**Hand-over note: small swivel-base bench vise**

I have been to see a tool wholesaler who supplies home workshops. He wants a light bench vise that turns on its base, with a small flat for hammering and a rounded end for bending strip. His buyers file, saw, drill and thread small work, often in an unheated garage. They will brush and oil it, no more. He expects to take 5,000 a year.

**Grip**
- Jaws at least 80 mm wide, opening at least 70 mm, with 40 mm of clear depth for upright work.
- 100 N on the handle gives at least 2.5 kN on the work.
- Takes 4 kN at the jaws without lasting harm, also with the work 25 mm off centre.
- Stays tight when the hand lets go.
- From shut to 70 mm in no more than 20 turns. The jaw must follow the handle outwards with no lost motion.

**Swivel and hammering**
- Turns through at least 140°, set without tools, and holds against a 150 N sideways push at the jaws.
- Takes light hammer blows; count them as 2 kN.

**Fit**
- His benches are already drilled for four M8 bolts, equally spaced on a 104 mm circle, near the front edge.
- Jaw tops no more than 140 mm above the bench, for comfortable filing.
- Shut, no longer than 280 mm, to suit his carton.
- No more than 4.5 kg, for his parcel rate.

**Cost**
Works cost of €20 or less. He sells on price, so parts and operations that the buyer doesn't notice should go.

**Who makes it**
An iron foundry with its own machine shop. Its moulds part on a flat plane only, and it has no taps beyond the ordinary metric sizes.

The designer's answer:

## What 4 kN does to a small vise

The work sits above whatever pulls the jaws together, so the grip also tries to tip the moving jaw. That moment sizes most of the vise. Work 25 mm off centre adds 4 kN × 25 mm = 100 N m sideways.

The 40 mm of clear depth limits how high the screw can go. With jaw tops at 124 mm and 24 mm washers round the screw, its axis can't be above 124 − 40 − 12 = 72 mm. I put it at 67 mm, which leaves about 45 mm of depth. The middle of the jaw plates is then 48 mm above the screw, and the tipping moment is 4 kN × 48 mm = 192 N m.

## Keeping the moving jaw upright

| Option | Sized for this job | Verdict |
|---|---|---|
| Box slide round the screw | 40 mm square with 5 mm walls weighs about 1.1 kg | Heavy, with long faces to machine |
| Two round rods | 17 mm each to match the bar in upright bending, 0.78 kg | Stiffer sideways, but needs two parallel bores |
| Flat bar above, screw below | Lever grows to 79 mm; 332 + 193 = 525 MPa off centre | Yields |
| **Flat bar on edge below the screw** | 12 × 22 mm, 0.45 kg | Chosen |

With its rounded edges the bar has a section modulus of about 948 mm³ upright and 518 mm³ sideways. Centred work gives 192 / 0.948 = 203 MPa. Work 25 mm off centre adds 100 / 0.518 = 193 MPa, about 400 MPa together. Cold-drawn C45 yields at about 500 MPa, so the bar can be used as drawn, without hardening or grinding.

The bar slides through the body with 0.2 mm of play. In the moving jaw it sits in a socket about 30 mm long, and one M6 screw draws it onto the socket's floor. The screw stands 21 mm from the socket's mouth, so it carries at least 192 / 0.021 = 9 kN. Spread bearing shortens that lever, and I allow 11 kN. A class 12.9 screw has a proof load of 19.5 kN.

## A screw that is quick and still holds

Twenty turns for 70 mm needs at least 3.5 mm a turn. M12 coarse would take 40 turns. A 6 mm lead on this diameter has an angle of 9.5°, steeper than the 8.8° friction angle of an oiled thread. I choose 1/2-6 Stub Acme, 4.23 mm a turn and 6.7°.

- **Force:** 100 N at 108 mm is 10.8 N m. Thread and head friction at 0.15 ask for 2.77 N m per kN, so the screw pulls 3.9 kN. The tipped bar's drag is 2 × 0.15 × 48/58, a quarter of the grip, which leaves 3.1 kN on the work.
- **Head:** it bears on an 18 mm land, not its full 24 mm, to save friction.
- **Female thread:** cut straight into the body, 26 mm long. At 4 kN of grip the screw pulls 5 kN, or 5.5 kN with the work 25 mm off centre, and the flanks carry up to 20 MPa. Handbooks allow a steel screw turning slowly in iron some 17 MPa. 100 N on the handle makes 14 MPa, and even 20 MPa is far from crushing iron, so the cost aim rules out a separate nut.

The shop has no Acme tap, so this thread is single-pointed. A 14 mm way drilled ahead of it lets the tool in. The thread lies 23.5 mm behind the body's front face, so the screw runs out while the bar is still guided.

## Bringing the jaw back

A pinned collar behind the jaw needs end play, which the hand feels as lost motion. A spring between two washers takes it up. It is pressed 2.5 mm at 46 N/mm, so it holds the jaw against the screw head with 115 N. A 3 mm spring pin through the screw retains it. The spring carries no grip.

Without a stop the screw would leave its thread at 111.5 mm, and the slide could fall on a foot. A 4 × 14 mm spring pin through the screw's tip therefore meets the iron behind the body's thread at 89 mm, so that neither the spring's pin nor the bar's screw takes the handle's pull. A 150 N pull makes 16.2 N m. Friction of 0.15 in the thread and under the pin asks for 2.56 N m per kN, so the pin carries 6.3 kN, or 8.4 kN with fresh grease. A 3 mm pin shears at 6.3 kN, this one at 11.2 kN. Its ends reach past the 13.2 mm thread onto whole iron, and the cored way is 16 mm wide to clear them by 0.8 mm a side. A sand core can shift that far, so the shop lines the body up on this way before machining it.

## Turning and locking

The guide bar runs directly over the pivot, so a central clamp can't be reached from above. The pivot is therefore a shoulder screw from below, and a separate bolt locks the foot 27.5 mm to one side, running in a curved slot.

Two such bolts would hold better. Even at 140°, though, their slots would leave bridges only about 6 mm wide in the base, and there would be a second nut to turn. I use one bolt and a 160° swivel.

The nut carries its own lever. The body stands 13.5 mm from the nut's axis and blocks a full sweep, so the lever is hinged and flips over the top.

## Pieces and processes at 5,000 a year

| Piece | Material | Process and what it asks |
|---|---|---|
| Body | Cast iron, painted | Sand cast on its middle plane, cored behind the thread; 1.5° draft; milled, broached, threaded |
| Moving jaw | Ductile iron, painted | Sand cast the same way; socket cut with the body's broach |
| Base | Cast iron, painted | Sand cast with a hollow underside; milled |
| Guide bar | C45, oiled | Sawn from drawn flat, drilled, tapped |
| Jaw plates (2) | C45 | Milled, hardened, back and top ground |
| Lead screw | 23MnB4, nickel | Headed, then turned and cross-drilled; saves cutting a 24 mm bar down to 12.7 mm |
| Handle | C45, nickel | Turned, ends riveted |
| Collars (2) | 11SMnPb30, nickel | Turned |
| Spring | Spring steel | Coiled, ends ground |
| Pivot screw | C10C, zinc | Cold headed, thread rolled |
| Lock nut, lock lever | C45, nickel | Turned, milled, drilled |

Bought: M8 × 30 cup-square lock bolt, four M5 × 16 countersunk jaw screws, M6 × 16 bar screw, two M12 washers, the 3 × 20 and 4 × 14 spring pins and the 3 × 14 lever pin.

The moving jaw is ductile because the bar pries at its socket. I estimate 230 MPa at the corners of the mouth, too much for grey iron in tension.

## Putting it together

1. Set the body on the base and fit the pivot screw and lock bolt from below. Spin on the nut with its lever already pinned.
2. Screw a plate to each jaw.
3. Rivet the handle into the screw head with its collars.
4. Pass the screw through the moving jaw, add washer, spring and washer, hold them down with a tube and drive in the pin.
5. Slide in the bar and start its screw.
6. Wind the slide right into the body and press the stop pin through the screw's tip with a clamp. Tighten the bar's screw last, with the jaws shut and the plates parallel.

## Check against the brief

| Target | Verdict |
|---|---|
| Jaws 80 mm wide | Met: 90 mm |
| Opening 70 mm | Met: 80 mm with the whole thread and passage bearing |
| Clear depth 40 mm | Met: about 45 mm |
| 2.5 kN from 100 N | Met by sum: 3.1 kN centred, 2.8 kN at 25 mm off centre |
| 4 kN, also 25 mm off centre | Bar and bar screw hold by sum; socket corners to be tested. Common ductile iron yields at 250 MPa, too near my 230 MPa estimate, so a stronger grade such as 500-7 (320 MPa) has to be fixed first |
| Stays tight | Met by sum; see below for fresh grease |
| 20 turns to 70 mm | Met: 16.5 |
| No lost motion | Missed slightly: the spring's 115 N takes up all play under the screw head, but the thread keeps about 0.27 mm in the body, 23° of handle turn. Taking that out needs a second, sprung nut, so I ask the wholesaler: may the handle turn that far before the jaw follows? |
| Swivel 140°, no tools | Met: 160° |
| Holds 150 N sideways | Needs 150 N × 54 mm = 8.1 N m at the fixed jaw, and 150 N × 124 mm = 18.6 N m at the moving jaw, 70 mm open, or 20.1 N m at the full 80 mm; 100 N on the lever holds about 20 N m, a thin margin at 70 mm and none at 80 mm. A longer lever that still clears the jaw head has to be worked out before release; to be tested |
| Hammer blows, 2 kN | About 164 MPa at the horn's root with the load at its tip, counting only the iron above the screw's way. The walls beside the way carry too, and the most is then some 20 mm from the tip: 2 kN × 20 mm / 450 mm³ = 89 MPa. Grey iron snaps at 200 to 250 MPa, so it will do; to be tested |
| Four M8 on 104 mm | Met: four 9 mm holes, equally spaced on 104 mm |
| Jaw tops 140 mm | Met: 124 mm |
| Length 280 mm | Met: 246 mm |
| Mass 4.5 kg | Estimated 3.7 kg, to be weighed |
| Garage use | Paint, plating and oil; bare faces need regular oiling |
| €20 | Not costed, which must be done before release; served by the thread in the body, the unground bar, the shared broach and the bought fasteners |

Trade-offs and open points:

- **Work at the jaw ends:** the full 4 kN can yield the bar there. It belongs within 30 mm of the middle, and the wholesaler has yet to say whether his buyers can live with that.
- **Fresh grease:** at a friction of 0.10 the thread alone would creep back, and friction under the head holds it. A 150 N pull then makes about 6.7 kN, well beyond the 4 kN asked for; even at 0.15 it makes 4.7 kN. With grease and the work 25 mm off centre it's about 6.3 kN, and 620 MPa bends the bar. This stays open: the bar needs a thicker section or a stronger steel.
- **Swivel lock:** a thumb's 45 N holds only about 9 N m. Heavy work needs a firm pull on the short lever.
- **Handle:** swivelled well round, its long end meets the bench, and the user works in part turns.
- **Exposed screw:** it collects filings and needs brushing.
- **Opening stop:** a 150 N pull against it dents the iron under the pin's ends. It keeps the slide in and isn't there to be leaned on.

The model that follows has no second, sprung nut. If the wholesaler won't take the thread's play, that nut, its spring and their place in the body have to be worked out, so I need his answer before release.

design.py (build123d, millimetres) builds the pieces and their assembly, and ends with product, the parts list, where each made piece names the folder of its shop programs. Its other words: bodies: what moves as one, the first standing still; joins: how the copies of a body hold; joints: a tree, each at 0 in the pose drawn; after: joints that move first; holds_by: the pair that keeps a setting, or hand, or load; flexible: thin and springy; stops: copies that meet at the end of a range; couples: gears, screws, belts and cables; springs: their two ends; order: each copy with the way it comes from, and how far; show: about six seconds of the product at work; stands: false if it is held, hung or bolted down; mounted: what a wall, door or bench holds; set: formed after fitting; edge: stands at a table's edge; yearly: how many are made in a year; spec: the ratings, loads, sizes and flows of such a product.

FILE: design.py
"""Swivel-base bench vise, 90 mm, with an exposed lead screw above a solid guide bar."""
from math import cos, radians, sin, tan

from build123d import *


DRAFT = 1.5  # of the two jaw castings, which part on their middle plane
STOCK = 2  # left on cast faces that are machined
EDGE_R = 3

# Jaws. Their x runs back from the gripping plane; z is the height above the bench.
JAW_X, JAW_TOP, JAW_W = -54, 124, 90
PLATE_T, PLATE_FLAT, PLATE_GROUND = 10.5, 18, 0.2
PLATE_H = PLATE_FLAT - PLATE_GROUND
SEAT_Z = JAW_TOP - PLATE_H
TOOTH_PITCH, TOOTH_DEPTH, TOOTH_COLUMNS = 2.5, 1, 35
ROW_DEPTH, TOOTH_ROWS = 0.5, 6  # level grooves across the teeth
JAW_SCREW_D, JAW_SCREW_L, JAW_SCREW_HEAD = 5, 16, 11.2  # ISO 10642
JAW_SCREW_Y, JAW_SCREW_Z, JAW_SCREW_SUNK = 22.5, SEAT_Z + 7.5, 2
JAW_SCREW_CLEAR, JAW_SCREW_SINK_D = 5.5, 12
JAW_TAP_DRILL, JAW_TAP_DEPTH, JAW_DRILL_DEPTH = 4.2, 9.5, 11.5
HEAD_END_R = 1.5
FIXED_LIP, MOVING_LIP, LIP_R = 6, 2, 2.5  # the ledge under each plate
# Sections of the heads: y, x of the back, z of underside, back and top
FIXED_HEAD = [(0, 38.5, 92, 100, 121), (25, 36.5, 95, 102.5, 119.9), (JAW_W / 2, 34.5, 99, 105, 119)]
MOVING_HEAD = [(0, 37, 92, 101, 121), (25, 33.8, 95, 105, 119.9), (JAW_W / 2, 30.5, 99, 109, 119)]
POST_W, POST_TOP = 28, 100
NECK = [(POST_W / 2, 90, 14), (POST_W / 2 + 13, POST_TOP, 0)]  # each post flares into its head: y, z, radius

# Lead screw: 1/2-6 Stub Acme (ASME B1.8), single start, right hand. Friction in the thread and under the head holds the load.
SCREW_Z, SCREW_D, PITCH = 67, 12.7, 25.4 / 6
THREAD_DEPTH, FLANK, ROOT_W = 1.5, 14.5, 1.8
HEAD_D, HEAD_L, HEAD_EDGE = 24, 25, 2
THRUST_D, THRUST_H, HEAD_ROOT = 18, 0.5, 0.4  # the head bears on this land alone, for little friction
SCREW_L, TIP_D, TIP_L, TIP_EDGE, LEAD_IN = 221, 9.5, 10, 1, 1.5
CENTRE_DEPTH = 3  # for the tailstock
THREAD_FROM, SCREW_TURNS = 71, 34
RELIEF_W, RELIEF_D, RELIEF_RAMP = 2, 9.5, 1.6  # narrower than the washers, which ride out over the ramp
HANDLE_AT, HANDLE_HOLE, HANDLE_TILT = -14, 8.3, 2.5
# The thread in the body lies well back, so that the screw runs out while the bar is still guided
NUT_BORE, NUT_D, NUT_ROOT_W, NUT_X, NUT_END_X, NUT_TURNS = 10.2, 13.2, 1.8, -12, 14, 8
NUT_FROM = THREAD_FROM + 5.5 * PITCH
WAY_D, WAY_POINT = 14, 140  # drilled ahead of that thread; the drill's point chamfers its mouth
TUNNEL_D, TUNNEL_L, TUNNEL_R = 16, 74, 2  # cored behind it, with room for the stop pin

# Guide bar: cold-drawn flat with round edges, used as drawn
BAR_W, BAR_H, BAR_L, BAR_Z, BAR_R, BAR_CHAMFER = 12, 22, 218, 36.5, 1.5, 2
BAR_PLAY, BROACH_R = 0.2, 1  # one broach cuts the body's passage and the moving jaw's socket
# An ISO 4762 M6 screw of class 12.9, tightened to 15 N m, draws the bar onto the socket's floor
BAR_SCREW_D, BAR_SCREW_L, BAR_SCREW_AT, BAR_SCREW_HEAD, BAR_SCREW_KEY = 6, 16, 9, 10, 5
BAR_SCREW_CLEAR, BAR_SCREW_SINK_D, BAR_SCREW_SUNK = 6.6, 11, 6.5
BAR_TAP_DRILL, BAR_TAP_DEPTH = 5, 13

# Moving jaw. Outlines are corners: x, z, radius.
LEG_FRONT, LEG_BACK, LEG_Z = 53, 23.5, 13
BOSS_X = 56
# Oval sections of the boss: x, width, z of underside and top. The last crowns its cast face, for draft.
BOSS = [(36, POST_W - 0.5, 24, 95), (BOSS_X + STOCK, 25, 53, 81), (BOSS_X + STOCK + 1, 1.5, 66, 68)]
BORE_D = 13.5  # the lead screw turns in it, with room to line up with the body's thread
WASHER_SEAT_D, WASHER_SEAT_X = 26, 20
LEG_OUTLINE = [(LEG_BACK, LEG_Z, 5), (LEG_FRONT + 1, LEG_Z, 5), (LEG_FRONT - 0.5, 69, 8), (42, 84, 6),
               (34, POST_TOP, 0), (6, POST_TOP, 0), (WASHER_SEAT_X, 88, 14)]

# Body
FOOT_D, FOOT_TOP, FOOT_EDGE = 81, 25, 2
FRONT_X = -35.5
BODY_OUTLINE = [(FRONT_X, 18, 0), (FRONT_X, 88, 14), (-46, POST_TOP, 0), (-17, POST_TOP, 0), (-12, 79.5, 4), (-6, 79.5, 4),
                (0, 86, 4), (35, 86, 4), (35, 64, 4), (21, 54, 18), (24.5, 29, 10), (36, 18, 0)]
FOOT_FLARE = [(POST_W / 2 + 10, 21, 0), (POST_W / 2, 27, 6)]
ANVIL_W, ANVIL_Z, ANVIL_X = 33, 87.5, (-1.5, 35)
ANVIL_DEPTH, ANVIL_EDGE, ANVIL_RAKE = 9, 1.5, 4
# Sections of the horn: x, width, z of underside and top, fullness (0.55 is an ellipse)
HORN = [(22, 26, 56, 83, 1), (35, 27, 62, 84.5, 0.9), (48, 22, 67, 85, 0.7), (60, 15.5, 72, 85, 0.6),
        (66, 9.5, 76, 84, 0.6), (68, 3.5, 79, 82, 0.6)]
MOUTH_W, MOUTH_END_W, MOUTH_END, MOUTH_R = 14, 12.5, 32, 2.5  # the cast mouth of the notch
NOTCH_W = 9  # milled on under the lock nut, which bears on three sides of it
LOCK_R, LOCK_SEAT_D, LOCK_SEAT_Z = 27.5, 16, 23

# Base
BASE_D, BASE_H, BASE_DRAFT = 84, 15, 3
LUG_COUNT, LUG_ANGLE = 4, 45
LUG_CIRCLE, LUG_HOLE = 104, 9  # ISO 273 clearance for M8 bench bolts
LUG_W, LUG_H, LUG_FILLET, LUG_EDGE = 20, 7, 7, 1.5
LUG_BLEND = 2  # leaves the top flat under an ISO 7089 washer, and room for a 13 mm socket
HOLLOW_D, HOLLOW_H = 72, 6  # cast
DECK_Z, TRACK_W = 8, 21  # milled under the two bolt heads
SLOT_W, SLOT_ARC, SWIVEL = 9, 169, 160  # the bolt's square neck stops short of the slot's ends
BASE_TURN = 15

# Pivot screw and lock bolt, both M8
BOLT_D, BOLT_PITCH, BOLT_DRILL = 8, 1.25, 6.8
BOLT_BLANK = 7.1  # the pitch diameter of ISO 965 6g, with room for the coat
PIVOT_BORE, PIVOT_PLAY, PIVOT_END_PLAY, PIVOT_THREAD_L = 12, 0.15, 0.3, 9.5
PIVOT_RELIEF_D, PIVOT_RELIEF_L = 6.2, BOLT_PITCH
PIVOT_HEAD_D, PIVOT_HEAD_H, PIVOT_SLOT_W, PIVOT_SLOT_H, PIVOT_SEAT_D = 18, 5, 2, 2.5, 20
PIVOT_HEAD_R = 2
LOCK_HEAD_D, LOCK_HEAD_H, LOCK_NECK_H, LOCK_BOLT_L, LOCK_THREAD_L = 20, 4.5, 5, 30, 22  # DIN 603

# Lock nut and lever
LOCK_NUT_D, LOCK_NUT_H, LOCK_NUT_SINK = 14, 33, 10
LOCK_NUT_TAP = 18.5  # M8, from below
LOCK_NUT_EDGE, LOCK_NUT_FOOT_EDGE, LEVER_EDGE = 0.6, 0.3, 0.5
FORK_W, LEVER_PIN_Z = 4.5, 28.5
LEVER_PIN_D = 3  # ISO 2338 m6, pressed into both cheeks: reamed H7 and plated, they are 0.01 to 0.02 tight
LEVER_D, LEVER_L, LEVER_HOLE = 7, 44, 3.2
TONGUE_T, TONGUE_L, TONGUE_TIP, TONGUE_R = 4.2, 12, 4.5, 3
LEVER_HEADING, LEVER_DROOP = 12, 30  # it hangs on the floor of the fork
FORK_Z = round(LEVER_PIN_Z - LOCK_NUT_D / 2 * tan(radians(LEVER_DROOP)) - LEVER_D / 2 / cos(radians(LEVER_DROOP)), 2)

# Handle
HANDLE_D, HANDLE_L = 8, 135
COLLAR_D, COLLAR_L, COLLAR_BORE, COLLAR_EDGE = 12, 7, 6, 0.8
SPIGOT_D, RIVET_D = 5.9, 7.6

# Spring, washers and retaining pin
SPRING_D, SPRING_WIRE, SPRING_L, SPRING_COILS = 23, 3.2, 24, 3  # its ends are ground, and lie flat on the washers
SPRING_FREE = 26.5  # 115 N as fitted
WASHER_D, WASHER_BORE, WASHER_T = 24, 13, 2.5  # ISO 7089 M12
RETAINER_D, RETAINER_L, RETAINER_TAPER, RETAINER_TURN = 3, 20, 0.6, -30  # ISO 8752
STOP_D, STOP_L, STOP_AT = 4, 14, 6  # ISO 8752, this far from the screw's end; it catches behind the body's thread

# Places
HEAD_X = JAW_X - BOSS_X
SPRING_X = JAW_X - WASHER_SEAT_X + WASHER_T
RETAINER_AT = SPRING_X + SPRING_L + WASHER_T + RETAINER_D / 2 - HEAD_X
SCREW_PLACE = Pos(HEAD_X, 0, SCREW_Z) * Rot(HANDLE_TILT, 0, 0) * Rot(0, 90, 0)
RETAINER_PLACE = Pos(0, 0, RETAINER_AT) * Rot(0, 0, RETAINER_TURN) * Rot(0, 90, 0)
STOP_PLACE = Pos(0, 0, SCREW_L - STOP_AT) * Rot(0, 0, RETAINER_TURN) * Rot(0, 90, 0)
HANDLE_OUT = HANDLE_L / 2 - COLLAR_L - HEAD_D / 2  # slid as far as it goes
PIVOT_SHOULDER = BASE_H - DECK_Z + PIVOT_END_PLAY
SINK_DEPTH = JAW_SCREW_SUNK - (JAW_SCREW_SINK_D - JAW_SCREW_HEAD) / 2
SOCKET_Z = BAR_Z + BAR_PLAY / 2
OPENING = 80  # rated: up to here thread and passage bear over their whole length
TRAVEL = HEAD_X + SCREW_L - STOP_AT - STOP_D / 2 - NUT_END_X - 0.1  # the stop pin meets the body's fillet here, with 22 of the thread and 57 of the bar still in the body
UP = (Align.CENTER, Align.CENTER, Align.MIN)
DOWN = (Align.CENTER, Align.CENTER, Align.MAX)


def outline(corners):
    """A polygon with a radius at each corner."""
    with BuildSketch() as sketch:
        Polygon(*[c[:2] for c in corners], align=None)
        for x, y, radius in corners:
            if radius:
                fillet(sketch.vertices().sort_by_distance((x, y))[0], radius)
    face = sketch.face()
    return face if face.normal_at().Z > 0 else -face


def thread_turn(root_d, root_w, mouth_d):
    """One turn of a trapezoidal groove about Z, from its root out past the crest."""
    mouth_w = root_w + abs(mouth_d - root_d) * tan(radians(FLANK))
    with BuildPart() as turn:
        with BuildSketch(Plane.XZ):
            add(outline([(root_d / 2, -root_w / 2, 0), (mouth_d / 2, -mouth_w / 2, 0),
                         (mouth_d / 2, mouth_w / 2, 0), (root_d / 2, root_w / 2, 0)]))
        with BuildLine() as path:
            Helix(PITCH, PITCH, root_d / 2)
        sweep(path=path.line, is_frenet=True)
    return turn.part


def jaw_head(sections, lip):
    """The crowned head behind a jaw plate."""
    with BuildPart() as head:
        for y, back, low, nose, top in sections:
            front = lip + y * tan(radians(DRAFT))
            with BuildSketch(Plane.XZ.offset(y)):
                with BuildLine():
                    Bezier((front + LIP_R, top), (0.7 * back, top), (back, (top + nose) / 2 + 1), (back, nose))
                    Bezier((back, nose), (back, (low + nose) / 2 - 1), (0.85 * back, low), (front + LIP_R, low))
                    RadiusArc((front + LIP_R, low), (front, low + LIP_R), LIP_R)
                    Line((front, low + LIP_R), (front, top - LIP_R))
                    RadiusArc((front, top - LIP_R), (front + LIP_R, top), LIP_R)
                make_face()
        loft()
        fillet(head.faces().sort_by(Axis.Y)[0].edges(), HEAD_END_R)
        mirror(about=Plane.XZ)
    return head.part


def post(corners, foot):
    """The upright of a jaw casting: a drafted slab that flares into the head."""
    low = foot[0][1]
    with BuildPart() as slab:
        with BuildSketch(Plane.XZ):
            add(outline(corners))
        extrude(amount=POST_W)
        draft([f for f in slab.faces() if abs(f.normal_at().Y) < 0.5], Plane.XZ, DRAFT)
        with BuildSketch(Plane.YZ):
            add(outline([(0, low, 0), *[(-y, z, r) for y, z, r in foot + NECK], (0, POST_TOP, 0)]))
        extrude(amount=JAW_W, both=True, mode=Mode.INTERSECT)
        flank = [f for f in slab.faces() if f.normal_at().Y < -0.3]
        rim = [e for f in flank for e in f.edges() if sum(e in g.edges() for g in flank) == 1]
        fillet([e for e in rim if low + 1 < e.center().Z < POST_TOP - 1], EDGE_R)
        mirror(about=Plane.XZ)
    return slab.part


def plate_seat():
    """What is cut from a jaw for its plate: the step and two tapped holes."""
    with BuildPart() as seat:
        with Locations((0, 0, SEAT_Z)):
            Box(2 * PLATE_T, JAW_W + 2 * STOCK, PLATE_H, align=UP)
        with Locations(Plane.YZ.offset(PLATE_T)), Locations((-JAW_SCREW_Y, JAW_SCREW_Z), (JAW_SCREW_Y, JAW_SCREW_Z)):
            Cylinder(JAW_SCREW_D / 2, JAW_TAP_DEPTH, align=UP)
            Cylinder(JAW_TAP_DRILL / 2, JAW_DRILL_DEPTH, align=UP)
    return seat.part


def passage():
    """The broached way for the guide bar, along x."""
    with BuildPart() as way:
        with BuildSketch(Plane.YZ):
            RectangleRounded(BAR_W + BAR_PLAY, BAR_H + BAR_PLAY, BROACH_R)
        extrude(amount=FOOT_D, both=True)
    return way.part


def body_casting():
    rise = FOOT_D / 2 * tan(radians(DRAFT))
    with BuildPart() as foot:
        with BuildSketch(Plane.XY.offset(BASE_H - STOCK - rise)):
            Circle(FOOT_D / 2)
        extrude(amount=FOOT_TOP)
        with BuildSketch(Plane.YZ):
            edge = FOOT_D / 2 + 1
            Polygon((0, BASE_H - STOCK - rise), (edge, BASE_H - STOCK), (edge, FOOT_TOP - rise), (0, FOOT_TOP),
                    (-edge, FOOT_TOP - rise), (-edge, BASE_H - STOCK), align=None)
        extrude(amount=FOOT_D, both=True, mode=Mode.INTERSECT)
        with BuildSketch():  # the mouth of the lock bolt's notch
            add(outline([(-MOUTH_END_W / 2, -MOUTH_END, MOUTH_R), (MOUTH_END_W / 2, -MOUTH_END, MOUTH_R),
                         (MOUTH_W / 2, -edge, 0), (-MOUTH_W / 2, -edge, 0)]))
        extrude(amount=FOOT_TOP, mode=Mode.SUBTRACT)
        fillet([e for e in foot.edges().filter_by(Axis.Z) if e.center().Y < -MOUTH_END - MOUTH_R - 1], EDGE_R)
        fillet([e for e in foot.edges() if e.bounding_box().min.Z > FOOT_TOP - 2 * rise and abs(e.center().Y) > 1], FOOT_EDGE)
    with BuildPart() as anvil:
        with BuildSketch(Plane.XZ):
            low, top = ANVIL_Z - ANVIL_DEPTH, ANVIL_Z + STOCK
            add(outline([(ANVIL_X[0] - ANVIL_RAKE, low, 2), (ANVIL_X[1] + 1, low, 2), (ANVIL_X[1], top, 0), (ANVIL_X[0], top, 0)]))
        extrude(amount=ANVIL_W / 2)
        draft([f for f in anvil.faces() if abs(f.normal_at().Y) < 0.5], Plane.XZ, 2 * DRAFT)
        fillet(anvil.faces().sort_by(Axis.Y)[0].edges().sort_by(Axis.Z)[:-1], ANVIL_EDGE)
        mirror(about=Plane.XZ)
    with BuildPart() as horn:
        for x, width, low, top, full in HORN:
            half, middle = width / 2, (low + top) / 2
            with BuildSketch(Plane.YZ.offset(x)):
                with BuildLine():
                    for z in (low, top):
                        Bezier((0, z), (full * half, z + 0.04 * (middle - z)), (half, middle + full * (z - middle)), (half, middle))
                    Line((0, low), (0, top))
                make_face()
        loft()
        mirror(about=Plane.XZ)
    with BuildPart() as casting:
        add(post(BODY_OUTLINE, FOOT_FLARE))
        split(bisect_by=Plane.XY.offset(FOOT_TOP - FOOT_EDGE))
        add(foot.part)
        add(anvil.part)
        add(horn.part)
        with Locations((JAW_X, 0, 0)):
            add(jaw_head(FIXED_HEAD, FIXED_LIP))
    return casting.part


def tunnel():
    """The cored way for the lead screw behind its thread, out past the horn."""
    with BuildPart() as core:
        with Locations(Plane((NUT_END_X, 0, SCREW_Z), z_dir=(1, 0, 0))):
            Cylinder(TUNNEL_D / 2, TUNNEL_L, align=UP)
        fillet(core.edges().sort_by(Axis.X)[0], TUNNEL_R)
    return core.part


def make_body():
    with BuildPart() as body:
        add(body_casting())
        split(bisect_by=Plane.XY.offset(BASE_H))
        with Locations((sum(ANVIL_X) / 2, 0, ANVIL_Z)):
            Box(ANVIL_X[1] - ANVIL_X[0] + 2 * STOCK, ANVIL_W + 2 * STOCK, 2 * STOCK, align=UP, mode=Mode.SUBTRACT)
        with Locations((JAW_X, 0, 0)):
            add(plate_seat(), mode=Mode.SUBTRACT)
        with Locations((0, -LOCK_R, LOCK_SEAT_Z)):
            Cylinder(LOCK_SEAT_D / 2, 2 * STOCK, align=UP, mode=Mode.SUBTRACT)
        with BuildSketch():
            SlotCenterPoint((0, -FOOT_D / 2), (0, -LOCK_R), NOTCH_W)
        extrude(amount=FOOT_TOP, mode=Mode.SUBTRACT)
        Cylinder(BOLT_D / 2, BAR_Z, align=UP, mode=Mode.SUBTRACT)
        with Locations((0, 0, BAR_Z)):
            add(passage(), mode=Mode.SUBTRACT)
        add(tunnel(), mode=Mode.SUBTRACT)
        with BuildSketch(Plane(SCREW_PLACE * Rot(90, 0, 0))):
            start, end = NUT_X - HEAD_X, NUT_END_X - HEAD_X + 1
            Polygon((0, 0), (WAY_D / 2, 0), (WAY_D / 2, start - (WAY_D - NUT_BORE) / 2 / tan(radians(WAY_POINT / 2))), (NUT_BORE / 2, start),
                    (NUT_BORE / 2, end), (0, end), align=None)
        revolve(axis=SCREW_PLACE.z_axis, mode=Mode.SUBTRACT)
        with Locations(SCREW_PLACE), Locations(*[(0, 0, NUT_FROM + k * PITCH) for k in range(NUT_TURNS)]):
            add(thread_turn(NUT_D, NUT_ROOT_W, NUT_BORE - 0.4), mode=Mode.SUBTRACT)
    return body.part


def jaw_casting():
    with BuildPart() as casting:
        add(post(LEG_OUTLINE, [(POST_W / 2, 0, 0)]))
        add(jaw_head(MOVING_HEAD, MOVING_LIP))
        for x, width, low, top in BOSS:
            with BuildSketch(Plane.YZ.offset(x)), Locations((0, (low + top) / 2)):
                Ellipse((top - low) / 2, width / 2, rotation=90)
        loft(ruled=True)
        with Locations(Plane((WASHER_SEAT_X - STOCK, 0, SCREW_Z), z_dir=(1, 0, 0))):  # pad for the front washer, crowned for draft
            Cone(WASHER_D / 2 - 1, WASHER_D / 2, 3 * STOCK, align=UP)
            Cone(0, WASHER_D / 2 - 1, 1, align=DOWN)
    return casting.part


def make_moving_jaw():
    with BuildPart() as jaw:
        add(jaw_casting())
        split(bisect_by=Plane.YZ.offset(BOSS_X), keep=Keep.BOTTOM)
        add(plate_seat(), mode=Mode.SUBTRACT)
        with Locations(Plane((WASHER_SEAT_X, 0, SCREW_Z), z_dir=(1, 0, 0))):
            Cylinder(WASHER_SEAT_D / 2, WASHER_SEAT_X, align=DOWN, mode=Mode.SUBTRACT)
            Cylinder(BORE_D / 2, BOSS_X, align=UP, mode=Mode.SUBTRACT)
        with Locations((0, 0, SOCKET_Z)):
            add(passage(), mode=Mode.SUBTRACT)
        with Locations(Plane((LEG_FRONT - BAR_SCREW_AT, 0, LEG_Z), z_dir=(0, 0, -1))):
            CounterBoreHole(BAR_SCREW_CLEAR / 2, BAR_SCREW_SINK_D / 2, BAR_SCREW_SUNK, BAR_Z - LEG_Z)
    return jaw.part


def make_guide_bar():
    with BuildPart() as bar:
        with BuildSketch(Plane.YZ):
            Rectangle(BAR_W, BAR_H)
        extrude(amount=BAR_L)
        chamfer(bar.faces().sort_by(Axis.X)[-1].edges(), BAR_CHAMFER)
        with BuildSketch(Plane.YZ):
            RectangleRounded(BAR_W, BAR_H, BAR_R)
        extrude(amount=BAR_L, mode=Mode.INTERSECT)
        with Locations(Plane((BAR_SCREW_AT, 0, -BAR_H / 2), z_dir=(0, 0, -1))):
            CounterBoreHole(BAR_TAP_DRILL / 2, BAR_SCREW_D / 2, BAR_TAP_DEPTH)
    return bar.part

def make_jaw_plate():
    """Lies on its back, teeth up; +y is its top edge."""
    with BuildPart() as plate:
        Box(JAW_W, PLATE_H, PLATE_T, align=UP)
        for plane, count, depth in ((Plane.XZ, TOOTH_COLUMNS, TOOTH_DEPTH), (Plane.YZ, TOOTH_ROWS, ROW_DEPTH)):
            with BuildSketch(plane), Locations((0, PLATE_T)), GridLocations(TOOTH_PITCH, 0, count, 1):
                RegularPolygon(depth, 4)
            extrude(amount=JAW_W, both=True, mode=Mode.SUBTRACT)
        with Locations((0, JAW_SCREW_Z - SEAT_Z - PLATE_H / 2, PLATE_T - SINK_DEPTH)), GridLocations(2 * JAW_SCREW_Y, 0, 2, 1):
            CounterSinkHole(JAW_SCREW_CLEAR / 2, JAW_SCREW_SINK_D / 2, counter_sink_angle=90)
    return plate.part

def make_lead_screw():
    """Along +z from the underside of its head."""
    with BuildPart() as screw:
        with BuildSketch(Plane.XZ):
            root, relief, tip = SCREW_D / 2 - THREAD_DEPTH, THREAD_FROM - RELIEF_W / 2, SCREW_L - TIP_L
            add(outline([(0, -HEAD_L, 0), (HEAD_D / 2, -HEAD_L, HEAD_EDGE), (HEAD_D / 2, -THRUST_H, 0),
                         (THRUST_D / 2, -THRUST_H, 0), (THRUST_D / 2, 0, 0), (SCREW_D / 2, 0, HEAD_ROOT),
                         (SCREW_D / 2, relief - RELIEF_RAMP, 0), (RELIEF_D / 2, relief, 0), (RELIEF_D / 2, relief + RELIEF_W, 0), (SCREW_D / 2, relief + RELIEF_W, 0),
                         (SCREW_D / 2, tip - LEAD_IN, 0), (TIP_D / 2, tip, 0), (TIP_D / 2, SCREW_L, TIP_EDGE),
                         (CENTRE_DEPTH * tan(radians(30)), SCREW_L, 0), (0, SCREW_L - CENTRE_DEPTH, 0)]))
        revolve()
        with Locations(*[(0, 0, THREAD_FROM + k * PITCH) for k in range(SCREW_TURNS)]):
            add(thread_turn(2 * root, ROOT_W, SCREW_D + 0.4), mode=Mode.SUBTRACT)
        with Locations(Pos(0, 0, HANDLE_AT) * Rot(90, 0, 0)):
            Hole(HANDLE_HOLE / 2)
        with Locations(RETAINER_PLACE):
            Hole(RETAINER_D / 2)
        with Locations(STOP_PLACE):
            Hole(STOP_D / 2)
    return screw.part


def make_handle():
    """Its ends are drawn as riveted into the collars."""
    shoulder, end = HANDLE_L / 2 - COLLAR_L, HANDLE_L / 2
    with BuildPart() as handle:
        with BuildSketch(Plane.XZ):
            Polygon((0, 0), (HANDLE_D / 2, 0), (HANDLE_D / 2, shoulder), (SPIGOT_D / 2, shoulder),
                    (SPIGOT_D / 2, end - (RIVET_D - SPIGOT_D) / 2), (RIVET_D / 2, end), (0, end), align=None)
        revolve()
        mirror(about=Plane.XY)
    return handle.part


def make_collar():
    with BuildPart() as collar:
        Cylinder(COLLAR_D / 2, COLLAR_L, align=DOWN)
        chamfer(collar.edges().filter_by(GeomType.CIRCLE), COLLAR_EDGE)
        CounterSinkHole(COLLAR_BORE / 2, RIVET_D / 2, counter_sink_angle=90)
    return collar.part


def base_casting():
    with BuildPart() as casting:
        with BuildSketch() as plan:
            hub = BASE_D / 2 - 1
            Circle(hub)
            with PolarLocations(LUG_CIRCLE / 4, LUG_COUNT, LUG_ANGLE):
                SlotCenterToCenter(LUG_CIRCLE / 2, LUG_W)
            fillet([v for v in plan.vertices() if abs(Vector(v).length - hub) < 0.01 and abs(v.Y) > 1], LUG_FILLET)
        extrude(amount=LUG_H, taper=BASE_DRAFT)
        fillet(casting.faces().sort_by(Axis.Z)[-1].edges(), LUG_EDGE)
        with BuildSketch():
            Circle(BASE_D / 2)
        extrude(amount=BASE_H + STOCK, taper=BASE_DRAFT)
        drum = casting.faces().filter_by(GeomType.CONE).sort_by(SortBy.AREA)[-1]
        fillet(drum.edges().filter_by(GeomType.CIRCLE).filter_by_position(Axis.Z, LUG_H - 0.01, LUG_H + 0.01), LUG_BLEND)
    return casting.part


def base_hollow():
    with BuildPart() as hollow:
        with BuildSketch(Plane.XZ):
            add(outline([(0, 0, 0), (HOLLOW_D / 2, 0, 0), (HOLLOW_D / 2 - 0.5, HOLLOW_H, EDGE_R), (0, HOLLOW_H, 0)]))
        revolve()
    return hollow.part


def slot_line(radius):
    return Edge.make_circle(radius, start_angle=270 - SLOT_ARC / 2, end_angle=270 + SLOT_ARC / 2)


def make_base():
    with BuildPart() as base:
        add(base_casting())
        add(base_hollow(), mode=Mode.SUBTRACT)
        split(bisect_by=Plane.XY.offset(BASE_H), keep=Keep.BOTTOM)
        with BuildSketch():
            SlotArc(slot_line(LOCK_R), TRACK_W)
            Circle(PIVOT_SEAT_D / 2)
        extrude(amount=DECK_Z, mode=Mode.SUBTRACT)
        with BuildSketch():
            SlotArc(slot_line(LOCK_R), SLOT_W)
            Circle(PIVOT_BORE / 2)
            with PolarLocations(LUG_CIRCLE / 2, LUG_COUNT, LUG_ANGLE):
                Circle(LUG_HOLE / 2)
        extrude(amount=BASE_H, mode=Mode.SUBTRACT)
    return base.part


def make_pivot_screw():
    """Along +z from the underside of its head."""
    with BuildPart() as screw:
        with BuildSketch(Plane.XZ):
            shank, end = (PIVOT_BORE - PIVOT_PLAY) / 2, PIVOT_SHOULDER + PIVOT_THREAD_L
            add(outline([(0, -PIVOT_HEAD_H, 0), (PIVOT_HEAD_D / 2, -PIVOT_HEAD_H, PIVOT_HEAD_R), (PIVOT_HEAD_D / 2, 0, 0), (shank, 0, 0),
                         (shank, PIVOT_SHOULDER, 0), (PIVOT_RELIEF_D / 2, PIVOT_SHOULDER, 0), (PIVOT_RELIEF_D / 2, end, 0), (0, end, 0)]))
        revolve()
        with Locations((0, 0, end)):
            Cylinder(BOLT_D / 2, PIVOT_THREAD_L - PIVOT_RELIEF_L, align=DOWN)
        with Locations((0, 0, -PIVOT_HEAD_H)):
            Box(PIVOT_HEAD_D, PIVOT_SLOT_W, PIVOT_SLOT_H, align=UP, mode=Mode.SUBTRACT)
    return screw.part


def make_lock_bolt():
    """Along +z from the underside of its head."""
    with BuildPart() as bolt:
        dome = (LOCK_HEAD_D ** 2 / 4 + LOCK_HEAD_H ** 2) / (2 * LOCK_HEAD_H)
        with Locations((0, 0, dome - LOCK_HEAD_H)):
            Sphere(dome)
        split(bisect_by=Plane.XY, keep=Keep.BOTTOM)
        Box(BOLT_D, BOLT_D, LOCK_NECK_H, align=UP)
        Cylinder(BOLT_BLANK / 2, LOCK_BOLT_L, align=UP)
        with Locations((0, 0, LOCK_BOLT_L)):
            Cylinder(BOLT_D / 2, LOCK_THREAD_L, align=DOWN)
        chamfer(bolt.edges().sort_by(Axis.Z)[-1], 0.6 * BOLT_PITCH)
    return bolt.part


def make_lock_nut():
    with BuildPart() as nut:
        Cylinder(LOCK_NUT_D / 2, LOCK_NUT_H, align=UP)
        chamfer(nut.edges().sort_by(Axis.Z)[-1], LOCK_NUT_EDGE)
        chamfer(nut.edges().sort_by(Axis.Z)[0], LOCK_NUT_FOOT_EDGE)
        Cylinder(BOLT_D / 2, LOCK_NUT_TAP, align=UP, mode=Mode.SUBTRACT)
        with Locations((0, 0, LOCK_NUT_H)):
            CounterSinkHole(BOLT_DRILL / 2, LOCK_NUT_SINK / 2, counter_sink_angle=90)
        with Locations((0, 0, FORK_Z)):
            Box(LOCK_NUT_D, FORK_W, LOCK_NUT_H, align=UP, mode=Mode.SUBTRACT)
        with Locations(Pos(0, 0, LEVER_PIN_Z) * Rot(90, 0, 0)):
            Hole(LEVER_PIN_D / 2)
    return nut.part


def make_lock_lever():
    """Along +x from its pin hole."""
    with BuildPart() as lever:
        with BuildSketch(Plane.YZ.offset(-TONGUE_TIP)):
            Circle(LEVER_D / 2)
        extrude(amount=TONGUE_TIP + LEVER_L)
        chamfer(lever.edges().filter_by(GeomType.CIRCLE), LEVER_EDGE)
        with BuildSketch():
            with Locations((TONGUE_L, TONGUE_T / 2)):
                RectangleRounded(LEVER_L, LEVER_D + 1, TONGUE_R, align=(Align.MAX, Align.MIN))
            mirror(about=Plane.XZ)
        extrude(amount=LEVER_D, both=True, mode=Mode.SUBTRACT)
        with Locations(Rot(90, 0, 0)):
            Hole(LEVER_HOLE / 2)
    return lever.part


def make_tube(outside, bore, length):
    """The spring as fitted, or a washer."""
    with BuildPart() as tube:
        Cylinder(outside / 2, length, align=UP)
        Hole(bore / 2)
    return tube.part


def make_spring():
    return make_tube(SPRING_D, SPRING_D - 2 * SPRING_WIRE, SPRING_L)


def make_spring_pin(d, length):
    """Down from z = 0, with its slot toward -y."""
    wall = d / 5
    with BuildPart() as pin:
        Cylinder(d / 2, length, align=DOWN)
        chamfer(pin.edges().filter_by(GeomType.CIRCLE), RETAINER_TAPER, wall / 2)
        Hole(d / 2 - wall)
        with Locations((0, -d / 2, 0)):
            Box(0.12 * d, d, length, align=DOWN, mode=Mode.SUBTRACT)
    return pin.part


def make_retaining_pin():
    return make_spring_pin(RETAINER_D, RETAINER_L)


def make_stop_pin():
    return make_spring_pin(STOP_D, STOP_L)


def make_lever_pin():
    with BuildPart() as pin:
        Cylinder(LEVER_PIN_D / 2, LOCK_NUT_D, align=UP)
        chamfer(pin.edges().filter_by(GeomType.CIRCLE), 0.3)
    return pin.part


def make_jaw_screw():
    with BuildPart() as screw:
        Cone(JAW_SCREW_D / 2, JAW_SCREW_HEAD / 2, (JAW_SCREW_HEAD - JAW_SCREW_D) / 2, align=DOWN)
        Cylinder(JAW_SCREW_D / 2, JAW_SCREW_L, align=DOWN)
        with BuildSketch():
            RegularPolygon(1.5, 6, major_radius=False)
        extrude(amount=-2, mode=Mode.SUBTRACT)
    return screw.part


def make_bar_screw():
    with BuildPart() as screw:
        Cylinder(BAR_SCREW_HEAD / 2, BAR_SCREW_D, align=UP)
        Cylinder(BAR_SCREW_D / 2, BAR_SCREW_L, align=DOWN)
        with BuildSketch(Plane.XY.offset(BAR_SCREW_D)):
            RegularPolygon(BAR_SCREW_KEY / 2, 6, major_radius=False)
        extrude(amount=-0.55 * BAR_SCREW_D, mode=Mode.SUBTRACT)
    return screw.part


if __name__ == "__main__":
    plate, jaw_screw, collar = make_jaw_plate(), make_jaw_screw(), make_collar()
    washer = make_tube(WASHER_D, WASHER_BORE, WASHER_T)
    fixed = Pos(JAW_X, 0, 0)
    moving = fixed * Rot(0, 0, 180)
    seat = Location(Plane((PLATE_T, 0, SEAT_Z + PLATE_H / 2), (0, -1, 0), (-1, 0, 0)))
    on_screw = lambda x: SCREW_PLACE * Pos(0, 0, x - HEAD_X)
    handle = SCREW_PLACE * Pos(0, HANDLE_OUT, HANDLE_AT) * Rot(90, 0, 0)
    lock = Pos(0, -LOCK_R, LOCK_SEAT_Z) * Rot(0, 0, LEVER_HEADING)
    slot_in_line = Rot(0, 0, -90)  # with the load on the spring pins
    assembly = Compound(children=[
        Rot(0, 0, BASE_TURN) * make_base(),  # Base-1
        Location() * make_body(),  # Body-1
        Pos(0, 0, BASE_H - PIVOT_SHOULDER) * make_pivot_screw(),  # Pivot screw-1
        Pos(0, -LOCK_R, DECK_Z) * make_lock_bolt(),  # Lock bolt-1
        lock * make_lock_nut(),  # Lock nut-1
        lock * Pos(0, 0, LEVER_PIN_Z) * Rot(0, LEVER_DROOP, 0) * make_lock_lever(),  # Lock lever-1
        lock * Pos(0, LOCK_NUT_D / 2, LEVER_PIN_Z) * Rot(90, 0, 0) * make_lever_pin(),  # Lever pin-1
        moving * make_moving_jaw(),  # Moving jaw-1
        Pos(JAW_X - LEG_FRONT, 0, BAR_Z) * make_guide_bar(),  # Guide bar-1
        moving * Pos(LEG_FRONT - BAR_SCREW_AT, 0, LEG_Z + BAR_SCREW_SUNK) * Rot(180, 0, 0) * make_bar_screw(),  # Bar screw-1
        *[jaw * seat * plate for jaw in (fixed, moving)],  # Jaw plate
        *[jaw * Pos(JAW_SCREW_SUNK, y, JAW_SCREW_Z) * Rot(0, -90, 0) * jaw_screw for jaw in (fixed, moving) for y in (-JAW_SCREW_Y, JAW_SCREW_Y)],  # Jaw screw
        SCREW_PLACE * make_lead_screw(),  # Lead screw-1
        handle * make_handle(),  # Handle-1
        *[handle * Rot(flip, 0, 0) * Pos(0, 0, HANDLE_L / 2) * collar for flip in (0, 180)],  # Collar
        *[on_screw(x) * washer for x in (SPRING_X - WASHER_T, SPRING_X + SPRING_L)],  # Washer
        on_screw(SPRING_X) * make_spring(),  # Spring-1
        SCREW_PLACE * RETAINER_PLACE * Pos(0, 0, RETAINER_L / 2) * slot_in_line * make_retaining_pin(),  # Retaining pin-1
        SCREW_PLACE * STOP_PLACE * Pos(0, 0, STOP_L / 2) * slot_in_line * make_stop_pin(),  # Stop pin-1
    ])


def m8(male, start, end):
    return [{"male": male, "d": BOLT_D, "pitch": BOLT_PITCH, "from": [0, 0, start], "to": [0, 0, end]}]


BLUE = "#14263f paint"
ALONG_HANDLE = [0, cos(radians(HANDLE_TILT)), sin(radians(HANDLE_TILT))]
ALONG_LEVER_PIN = [sin(radians(LEVER_HEADING)), -cos(radians(LEVER_HEADING)), 0]
ALONG_RETAINER = [0, sin(radians(RETAINER_TURN + HANDLE_TILT)), -cos(radians(RETAINER_TURN + HANDLE_TILT))]
FLIP = 180 + 2 * LEVER_DROOP
UPRIGHT, LEVEL = 90 + LEVER_DROOP, 180 + LEVER_DROOP
BOLT_DROP = DECK_Z - LOCK_HEAD_H  # slackened, the lock bolt sinks until its head meets the bench
HAND, CLAMP = 150, 4000  # newtons: a hand's full force, and the rated grip
SLACKENED = {"lever": LEVEL, "lock": 120}
product = {
    "name": "Swivel-base bench vise, 90 mm",
    "yearly": 5000,
    "pieces": {
        "Base": {"folder": "base", "material": "cast iron", "finish": BLUE},
        "Body": {"folder": "body", "material": "cast iron", "finish": BLUE,
                 "threads": m8(False, BASE_H, BAR_Z - BAR_H / 2)},
        "Moving jaw": {"folder": "moving_jaw", "material": "ductile iron", "finish": BLUE},  # the bar pries at its short socket
        "Guide bar": {"folder": "guide_bar", "material": "steel C45", "finish": "oiled steel"},
        "Jaw plate": {"folder": "jaw_plate", "material": "steel C45", "finish": "ground steel"},
        "Lead screw": {"folder": "lead_screw", "material": "bolt steel 23MnB4", "finish": "nickel"},
        "Handle": {"folder": "handle", "material": "steel C45", "finish": "nickel", "set": True},
        "Collar": {"folder": "collar", "material": "free-cutting steel 11SMnPb30", "finish": "nickel"},
        "Spring": {"folder": "spring", "material": "spring steel", "finish": "oiled steel"},
        "Pivot screw": {"folder": "pivot_screw", "material": "cold-heading steel C10C", "finish": "zinc steel",
                        "threads": m8(True, PIVOT_SHOULDER + PIVOT_RELIEF_L, PIVOT_SHOULDER + PIVOT_THREAD_L)},
        "Lock bolt": {"bought": "carriage bolt M8 x 30, DIN 603, class 4.6, black", "material": "steel", "finish": "blackened steel", "grams": 16.5,
                      "threads": m8(True, LOCK_BOLT_L - LOCK_THREAD_L, LOCK_BOLT_L)},
        "Lock nut": {"folder": "lock_nut", "material": "steel C45", "finish": "nickel", "threads": m8(False, 0, LOCK_NUT_TAP)},
        "Lock lever": {"folder": "lock_lever", "material": "steel C45", "finish": "nickel"},
        "Lever pin": {"bought": "ISO2338 3x14"},
        "Jaw screw": {"bought": "ISO10642 M5x16", "finish": "blackened steel"},
        "Washer": {"bought": "ISO7089 M12"},
        "Bar screw": {"bought": "ISO4762 M6x16", "finish": "blackened steel"},
        "Retaining pin": {"bought": "slotted spring pin ISO 8752 3 x 20, heavy duty, 6.32 kN", "material": "spring steel", "finish": "oiled spring steel", "grams": 0.66, "flexible": True},
        "Stop pin": {"bought": "slotted spring pin ISO 8752 4 x 14, heavy duty, 11.24 kN", "material": "spring steel", "finish": "oiled spring steel", "grams": 0.82, "flexible": True},
    },
    # The washers and the spring lie loose on the screw, and slip at whichever face has least friction
    "bodies": {
        "base": ["Base-1"],
        "body": ["Body-1", "Pivot screw-1", "Jaw plate-1", "Jaw screw-1", "Jaw screw-2"],
        "lock nut": ["Lock nut-1", "Lever pin-1"],
        "lock bolt": ["Lock bolt-1"],
        "lock lever": ["Lock lever-1"],
        "moving jaw": ["Moving jaw-1", "Guide bar-1", "Bar screw-1", "Jaw plate-2", "Jaw screw-3", "Jaw screw-4", "Washer-1"],
        "lead screw": ["Lead screw-1", "Spring-1", "Washer-2", "Retaining pin-1", "Stop pin-1"],
        "handle": ["Handle-1", "Collar-1", "Collar-2"],
    },
    "joins": [["Retaining pin-1", "Lead screw-1", "press"], ["Stop pin-1", "Lead screw-1", "press"], ["Lever pin-1", "Lock nut-1", "press"],
              ["Handle-1", "Collar-1", "stake"], ["Handle-1", "Collar-2", "stake"],
              ["Pivot screw-1", "Body-1", "glue"]],  # tight on its shoulder, with thread-locking compound
    "joints": [
        {"name": "swivel", "type": "hinge", "on": "base", "moves": "body", "at": [0, 0, BASE_H], "axis": [0, 0, 1],
         "range": [BASE_TURN - SWIVEL / 2, BASE_TURN + SWIVEL / 2], "after": SLACKENED, "holds_by": ["Lock bolt-1", "Base-1"]},
        # Turned further, the nut climbs the sunken bolt and comes off
        {"name": "lock", "type": "hinge", "on": "body", "moves": "lock nut", "at": [0, -LOCK_R, LOCK_SEAT_Z], "axis": [0, 0, 1],
         "range": [0, 360 * BOLT_DROP / BOLT_PITCH], "after": {"lever": UPRIGHT}, "holds_by": ["Lock nut-1", "Body-1"]},
        {"name": "bolt", "type": "slide", "on": "body", "moves": "lock bolt", "at": [0, -LOCK_R, DECK_Z], "axis": [0, 0, -1],
         "range": [0, BOLT_DROP]},
        {"name": "lever", "type": "hinge", "on": "lock nut", "moves": "lock lever", "at": [0, -LOCK_R, LOCK_SEAT_Z + LEVER_PIN_Z],
         "axis": ALONG_LEVER_PIN, "range": [0, FLIP], "holds_by": "hand"},
        {"name": "jaw", "type": "slide", "on": "body", "moves": "moving jaw", "at": [FRONT_X, 0, BAR_Z], "axis": [-1, 0, 0],
         "range": [0, TRAVEL]},
        {"name": "screw", "type": "hinge", "on": "moving jaw", "moves": "lead screw", "at": [HEAD_X, 0, SCREW_Z], "axis": [-1, 0, 0], "range": [0, 360 * TRAVEL / PITCH],
         "holds_by": ["Lead screw-1", "Moving jaw-1"]},
        {"name": "handle", "type": "turn-slide", "on": "lead screw", "moves": "handle", "at": [HEAD_X + HANDLE_AT, 0, SCREW_Z], "axis": ALONG_HANDLE,
         "range": [-2 * HANDLE_OUT, 0], "holds_by": "hand"},
    ],
    "stops": [{"joint": "jaw", "at": 0, "between": ["Jaw plate-2", "Jaw plate-1"]},
              {"joint": "jaw", "at": TRAVEL, "between": ["Stop pin-1", "Body-1"]},
              {"joint": "handle.slide", "at": 0, "between": ["Collar-1", "Lead screw-1"]},
              {"joint": "handle.slide", "at": -2 * HANDLE_OUT, "between": ["Collar-2", "Lead screw-1"]},
              *[{"joint": "lever", "at": a, "between": ["Lock lever-1", "Lock nut-1"]} for a in (0, FLIP)],
              *[{"joint": "swivel", "at": BASE_TURN + a, "between": ["Lock bolt-1", "Base-1"]} for a in (-SWIVEL / 2, SWIVEL / 2)]],
    "couples": [{"follows": "jaw", "drive": "screw", "ratio": PITCH / 360, "between": ["Body-1", "Lead screw-1"]},
                {"follows": "bolt", "drive": "lock", "ratio": BOLT_PITCH / 360, "between": ["Lock bolt-1", "Lock nut-1"]}],
    "springs": [{"copy": "Spring-1", "from": ["moving jaw", [SPRING_X, 0, SCREW_Z]], "to": ["lead screw", [SPRING_X + SPRING_L, 0, SCREW_Z]]}],

    "order": [
        {"put": ["Base-1"]},
        {"put": ["Body-1"], "from": [0, 0, 1], "travel": 20},
        {"put": ["Pivot screw-1", "Lock bolt-1"], "from": [0, 0, -1], "travel": 45},
        {"group": "lock", "steps": [  # pinned on the bench, with a shim in the fork
            {"put": ["Lock nut-1"]},
            {"put": ["Lock lever-1"], "from": [0, 0, 1], "travel": 25},
            {"put": ["Lever pin-1"], "from": ALONG_LEVER_PIN, "travel": 20}]},
        {"put": ["@lock"], "from": [0, 0, 1], "travel": 25},  # spun on with the lever upright
        {"put": ["Jaw plate-1"], "from": [-1, 0, 0], "travel": 20},
        {"put": ["Jaw screw-1", "Jaw screw-2"], "from": [-1, 0, 0], "travel": 25},
        {"group": "spindle", "steps": [
            {"put": ["Lead screw-1"]},
            {"put": ["Handle-1"], "from": ALONG_HANDLE, "travel": 35},
            {"put": ["Collar-1"], "from": [-v for v in ALONG_HANDLE], "travel": 15},
            {"put": ["Collar-2"], "from": ALONG_HANDLE, "travel": 15}]},
        {"group": "slide", "steps": [
            {"put": ["Moving jaw-1"]},
            {"put": ["Jaw plate-2"], "from": [1, 0, 0], "travel": 20},
            {"put": ["Jaw screw-3", "Jaw screw-4"], "from": [1, 0, 0], "travel": 25},
            {"put": ["@spindle"], "from": [-1, 0, 0], "travel": 225},
            *[{"put": [copy], "from": [1, 0, 0], "travel": 190} for copy in ("Washer-1", "Spring-1", "Washer-2")],  # over the upright screw
            {"put": ["Retaining pin-1"], "from": ALONG_RETAINER, "travel": 22},  # while a tube over the screw holds the spring down
            {"put": ["Guide bar-1"], "from": [1, 0, 0], "travel": 60},
            {"put": ["Bar screw-1"], "from": [0, 0, -1], "travel": 35}]},  # tightened last, with the jaws shut and the plates parallel
        {"put": ["@slide"], "from": [-1, 0, 0], "travel": 165},  # the screw is wound in by its handle
        {"put": ["Stop pin-1"], "from": [-v for v in ALONG_RETAINER], "travel": 20},  # pressed in with a clamp, behind the horn
    ],
    "show": [{"move": {"handle.slide": -HANDLE_OUT}, "seconds": 0.4},
             {"move": {"screw": 18 * 360}, "seconds": 2, "steady": True},
             {"move": {"lever": LEVEL}, "seconds": 0.4}, {"move": {"lock": 120}, "seconds": 0.4},
             {"move": {"swivel": 40}, "seconds": 0.8}, {"move": {"swivel": 0}, "seconds": 0.6},
             {"move": {"lock": 0}, "seconds": 0.4}, {"move": {"lever": 0}, "seconds": 0.4},
             {"move": {"screw": 0}, "seconds": 2, "steady": True}, {"move": {"handle.slide": 0}, "seconds": 0.3}],
    "stands": False, "mounted": ["Base-1"], "edge": [-1, 0, 60],
    "spec": {"size": [246, None, JAW_TOP], "mates": [["Base-1", f"PCD {LUG_CIRCLE}"]],
             "work": [{"drive": "screw", "by": "hand", "out": "jaw", "travel": OPENING, "newtons": CLAMP}],
             "loads": [{"on": "Jaw plate-1", "newtons": CLAMP, "way": [1, 0, 0]}, {"on": "Jaw plate-2", "newtons": CLAMP, "way": [-1, 0, 0]},
                       {"on": "Jaw plate-2", "newtons": CLAMP, "way": [-1, 0, 0], "at": [JAW_X, 25, JAW_SCREW_Z]},  # upright work, beside the screw
                       {"on": "Handle-1", "newtons": HAND, "way": [0, 0, -1], "at": [HEAD_X + HANDLE_AT, 108, SCREW_Z + 5]},
                       {"on": "Lock lever-1", "newtons": HAND, "way": ALONG_LEVER_PIN},
                       {"on": "Jaw plate-1", "newtons": HAND, "way": [0, 1, 0]},  # filing
                       {"on": "Body-1", "newtons": 2000, "way": [0, 0, -1], "at": [HORN[3][0], 0, HORN[3][3]]}]},  # a light hammer on the horn
}
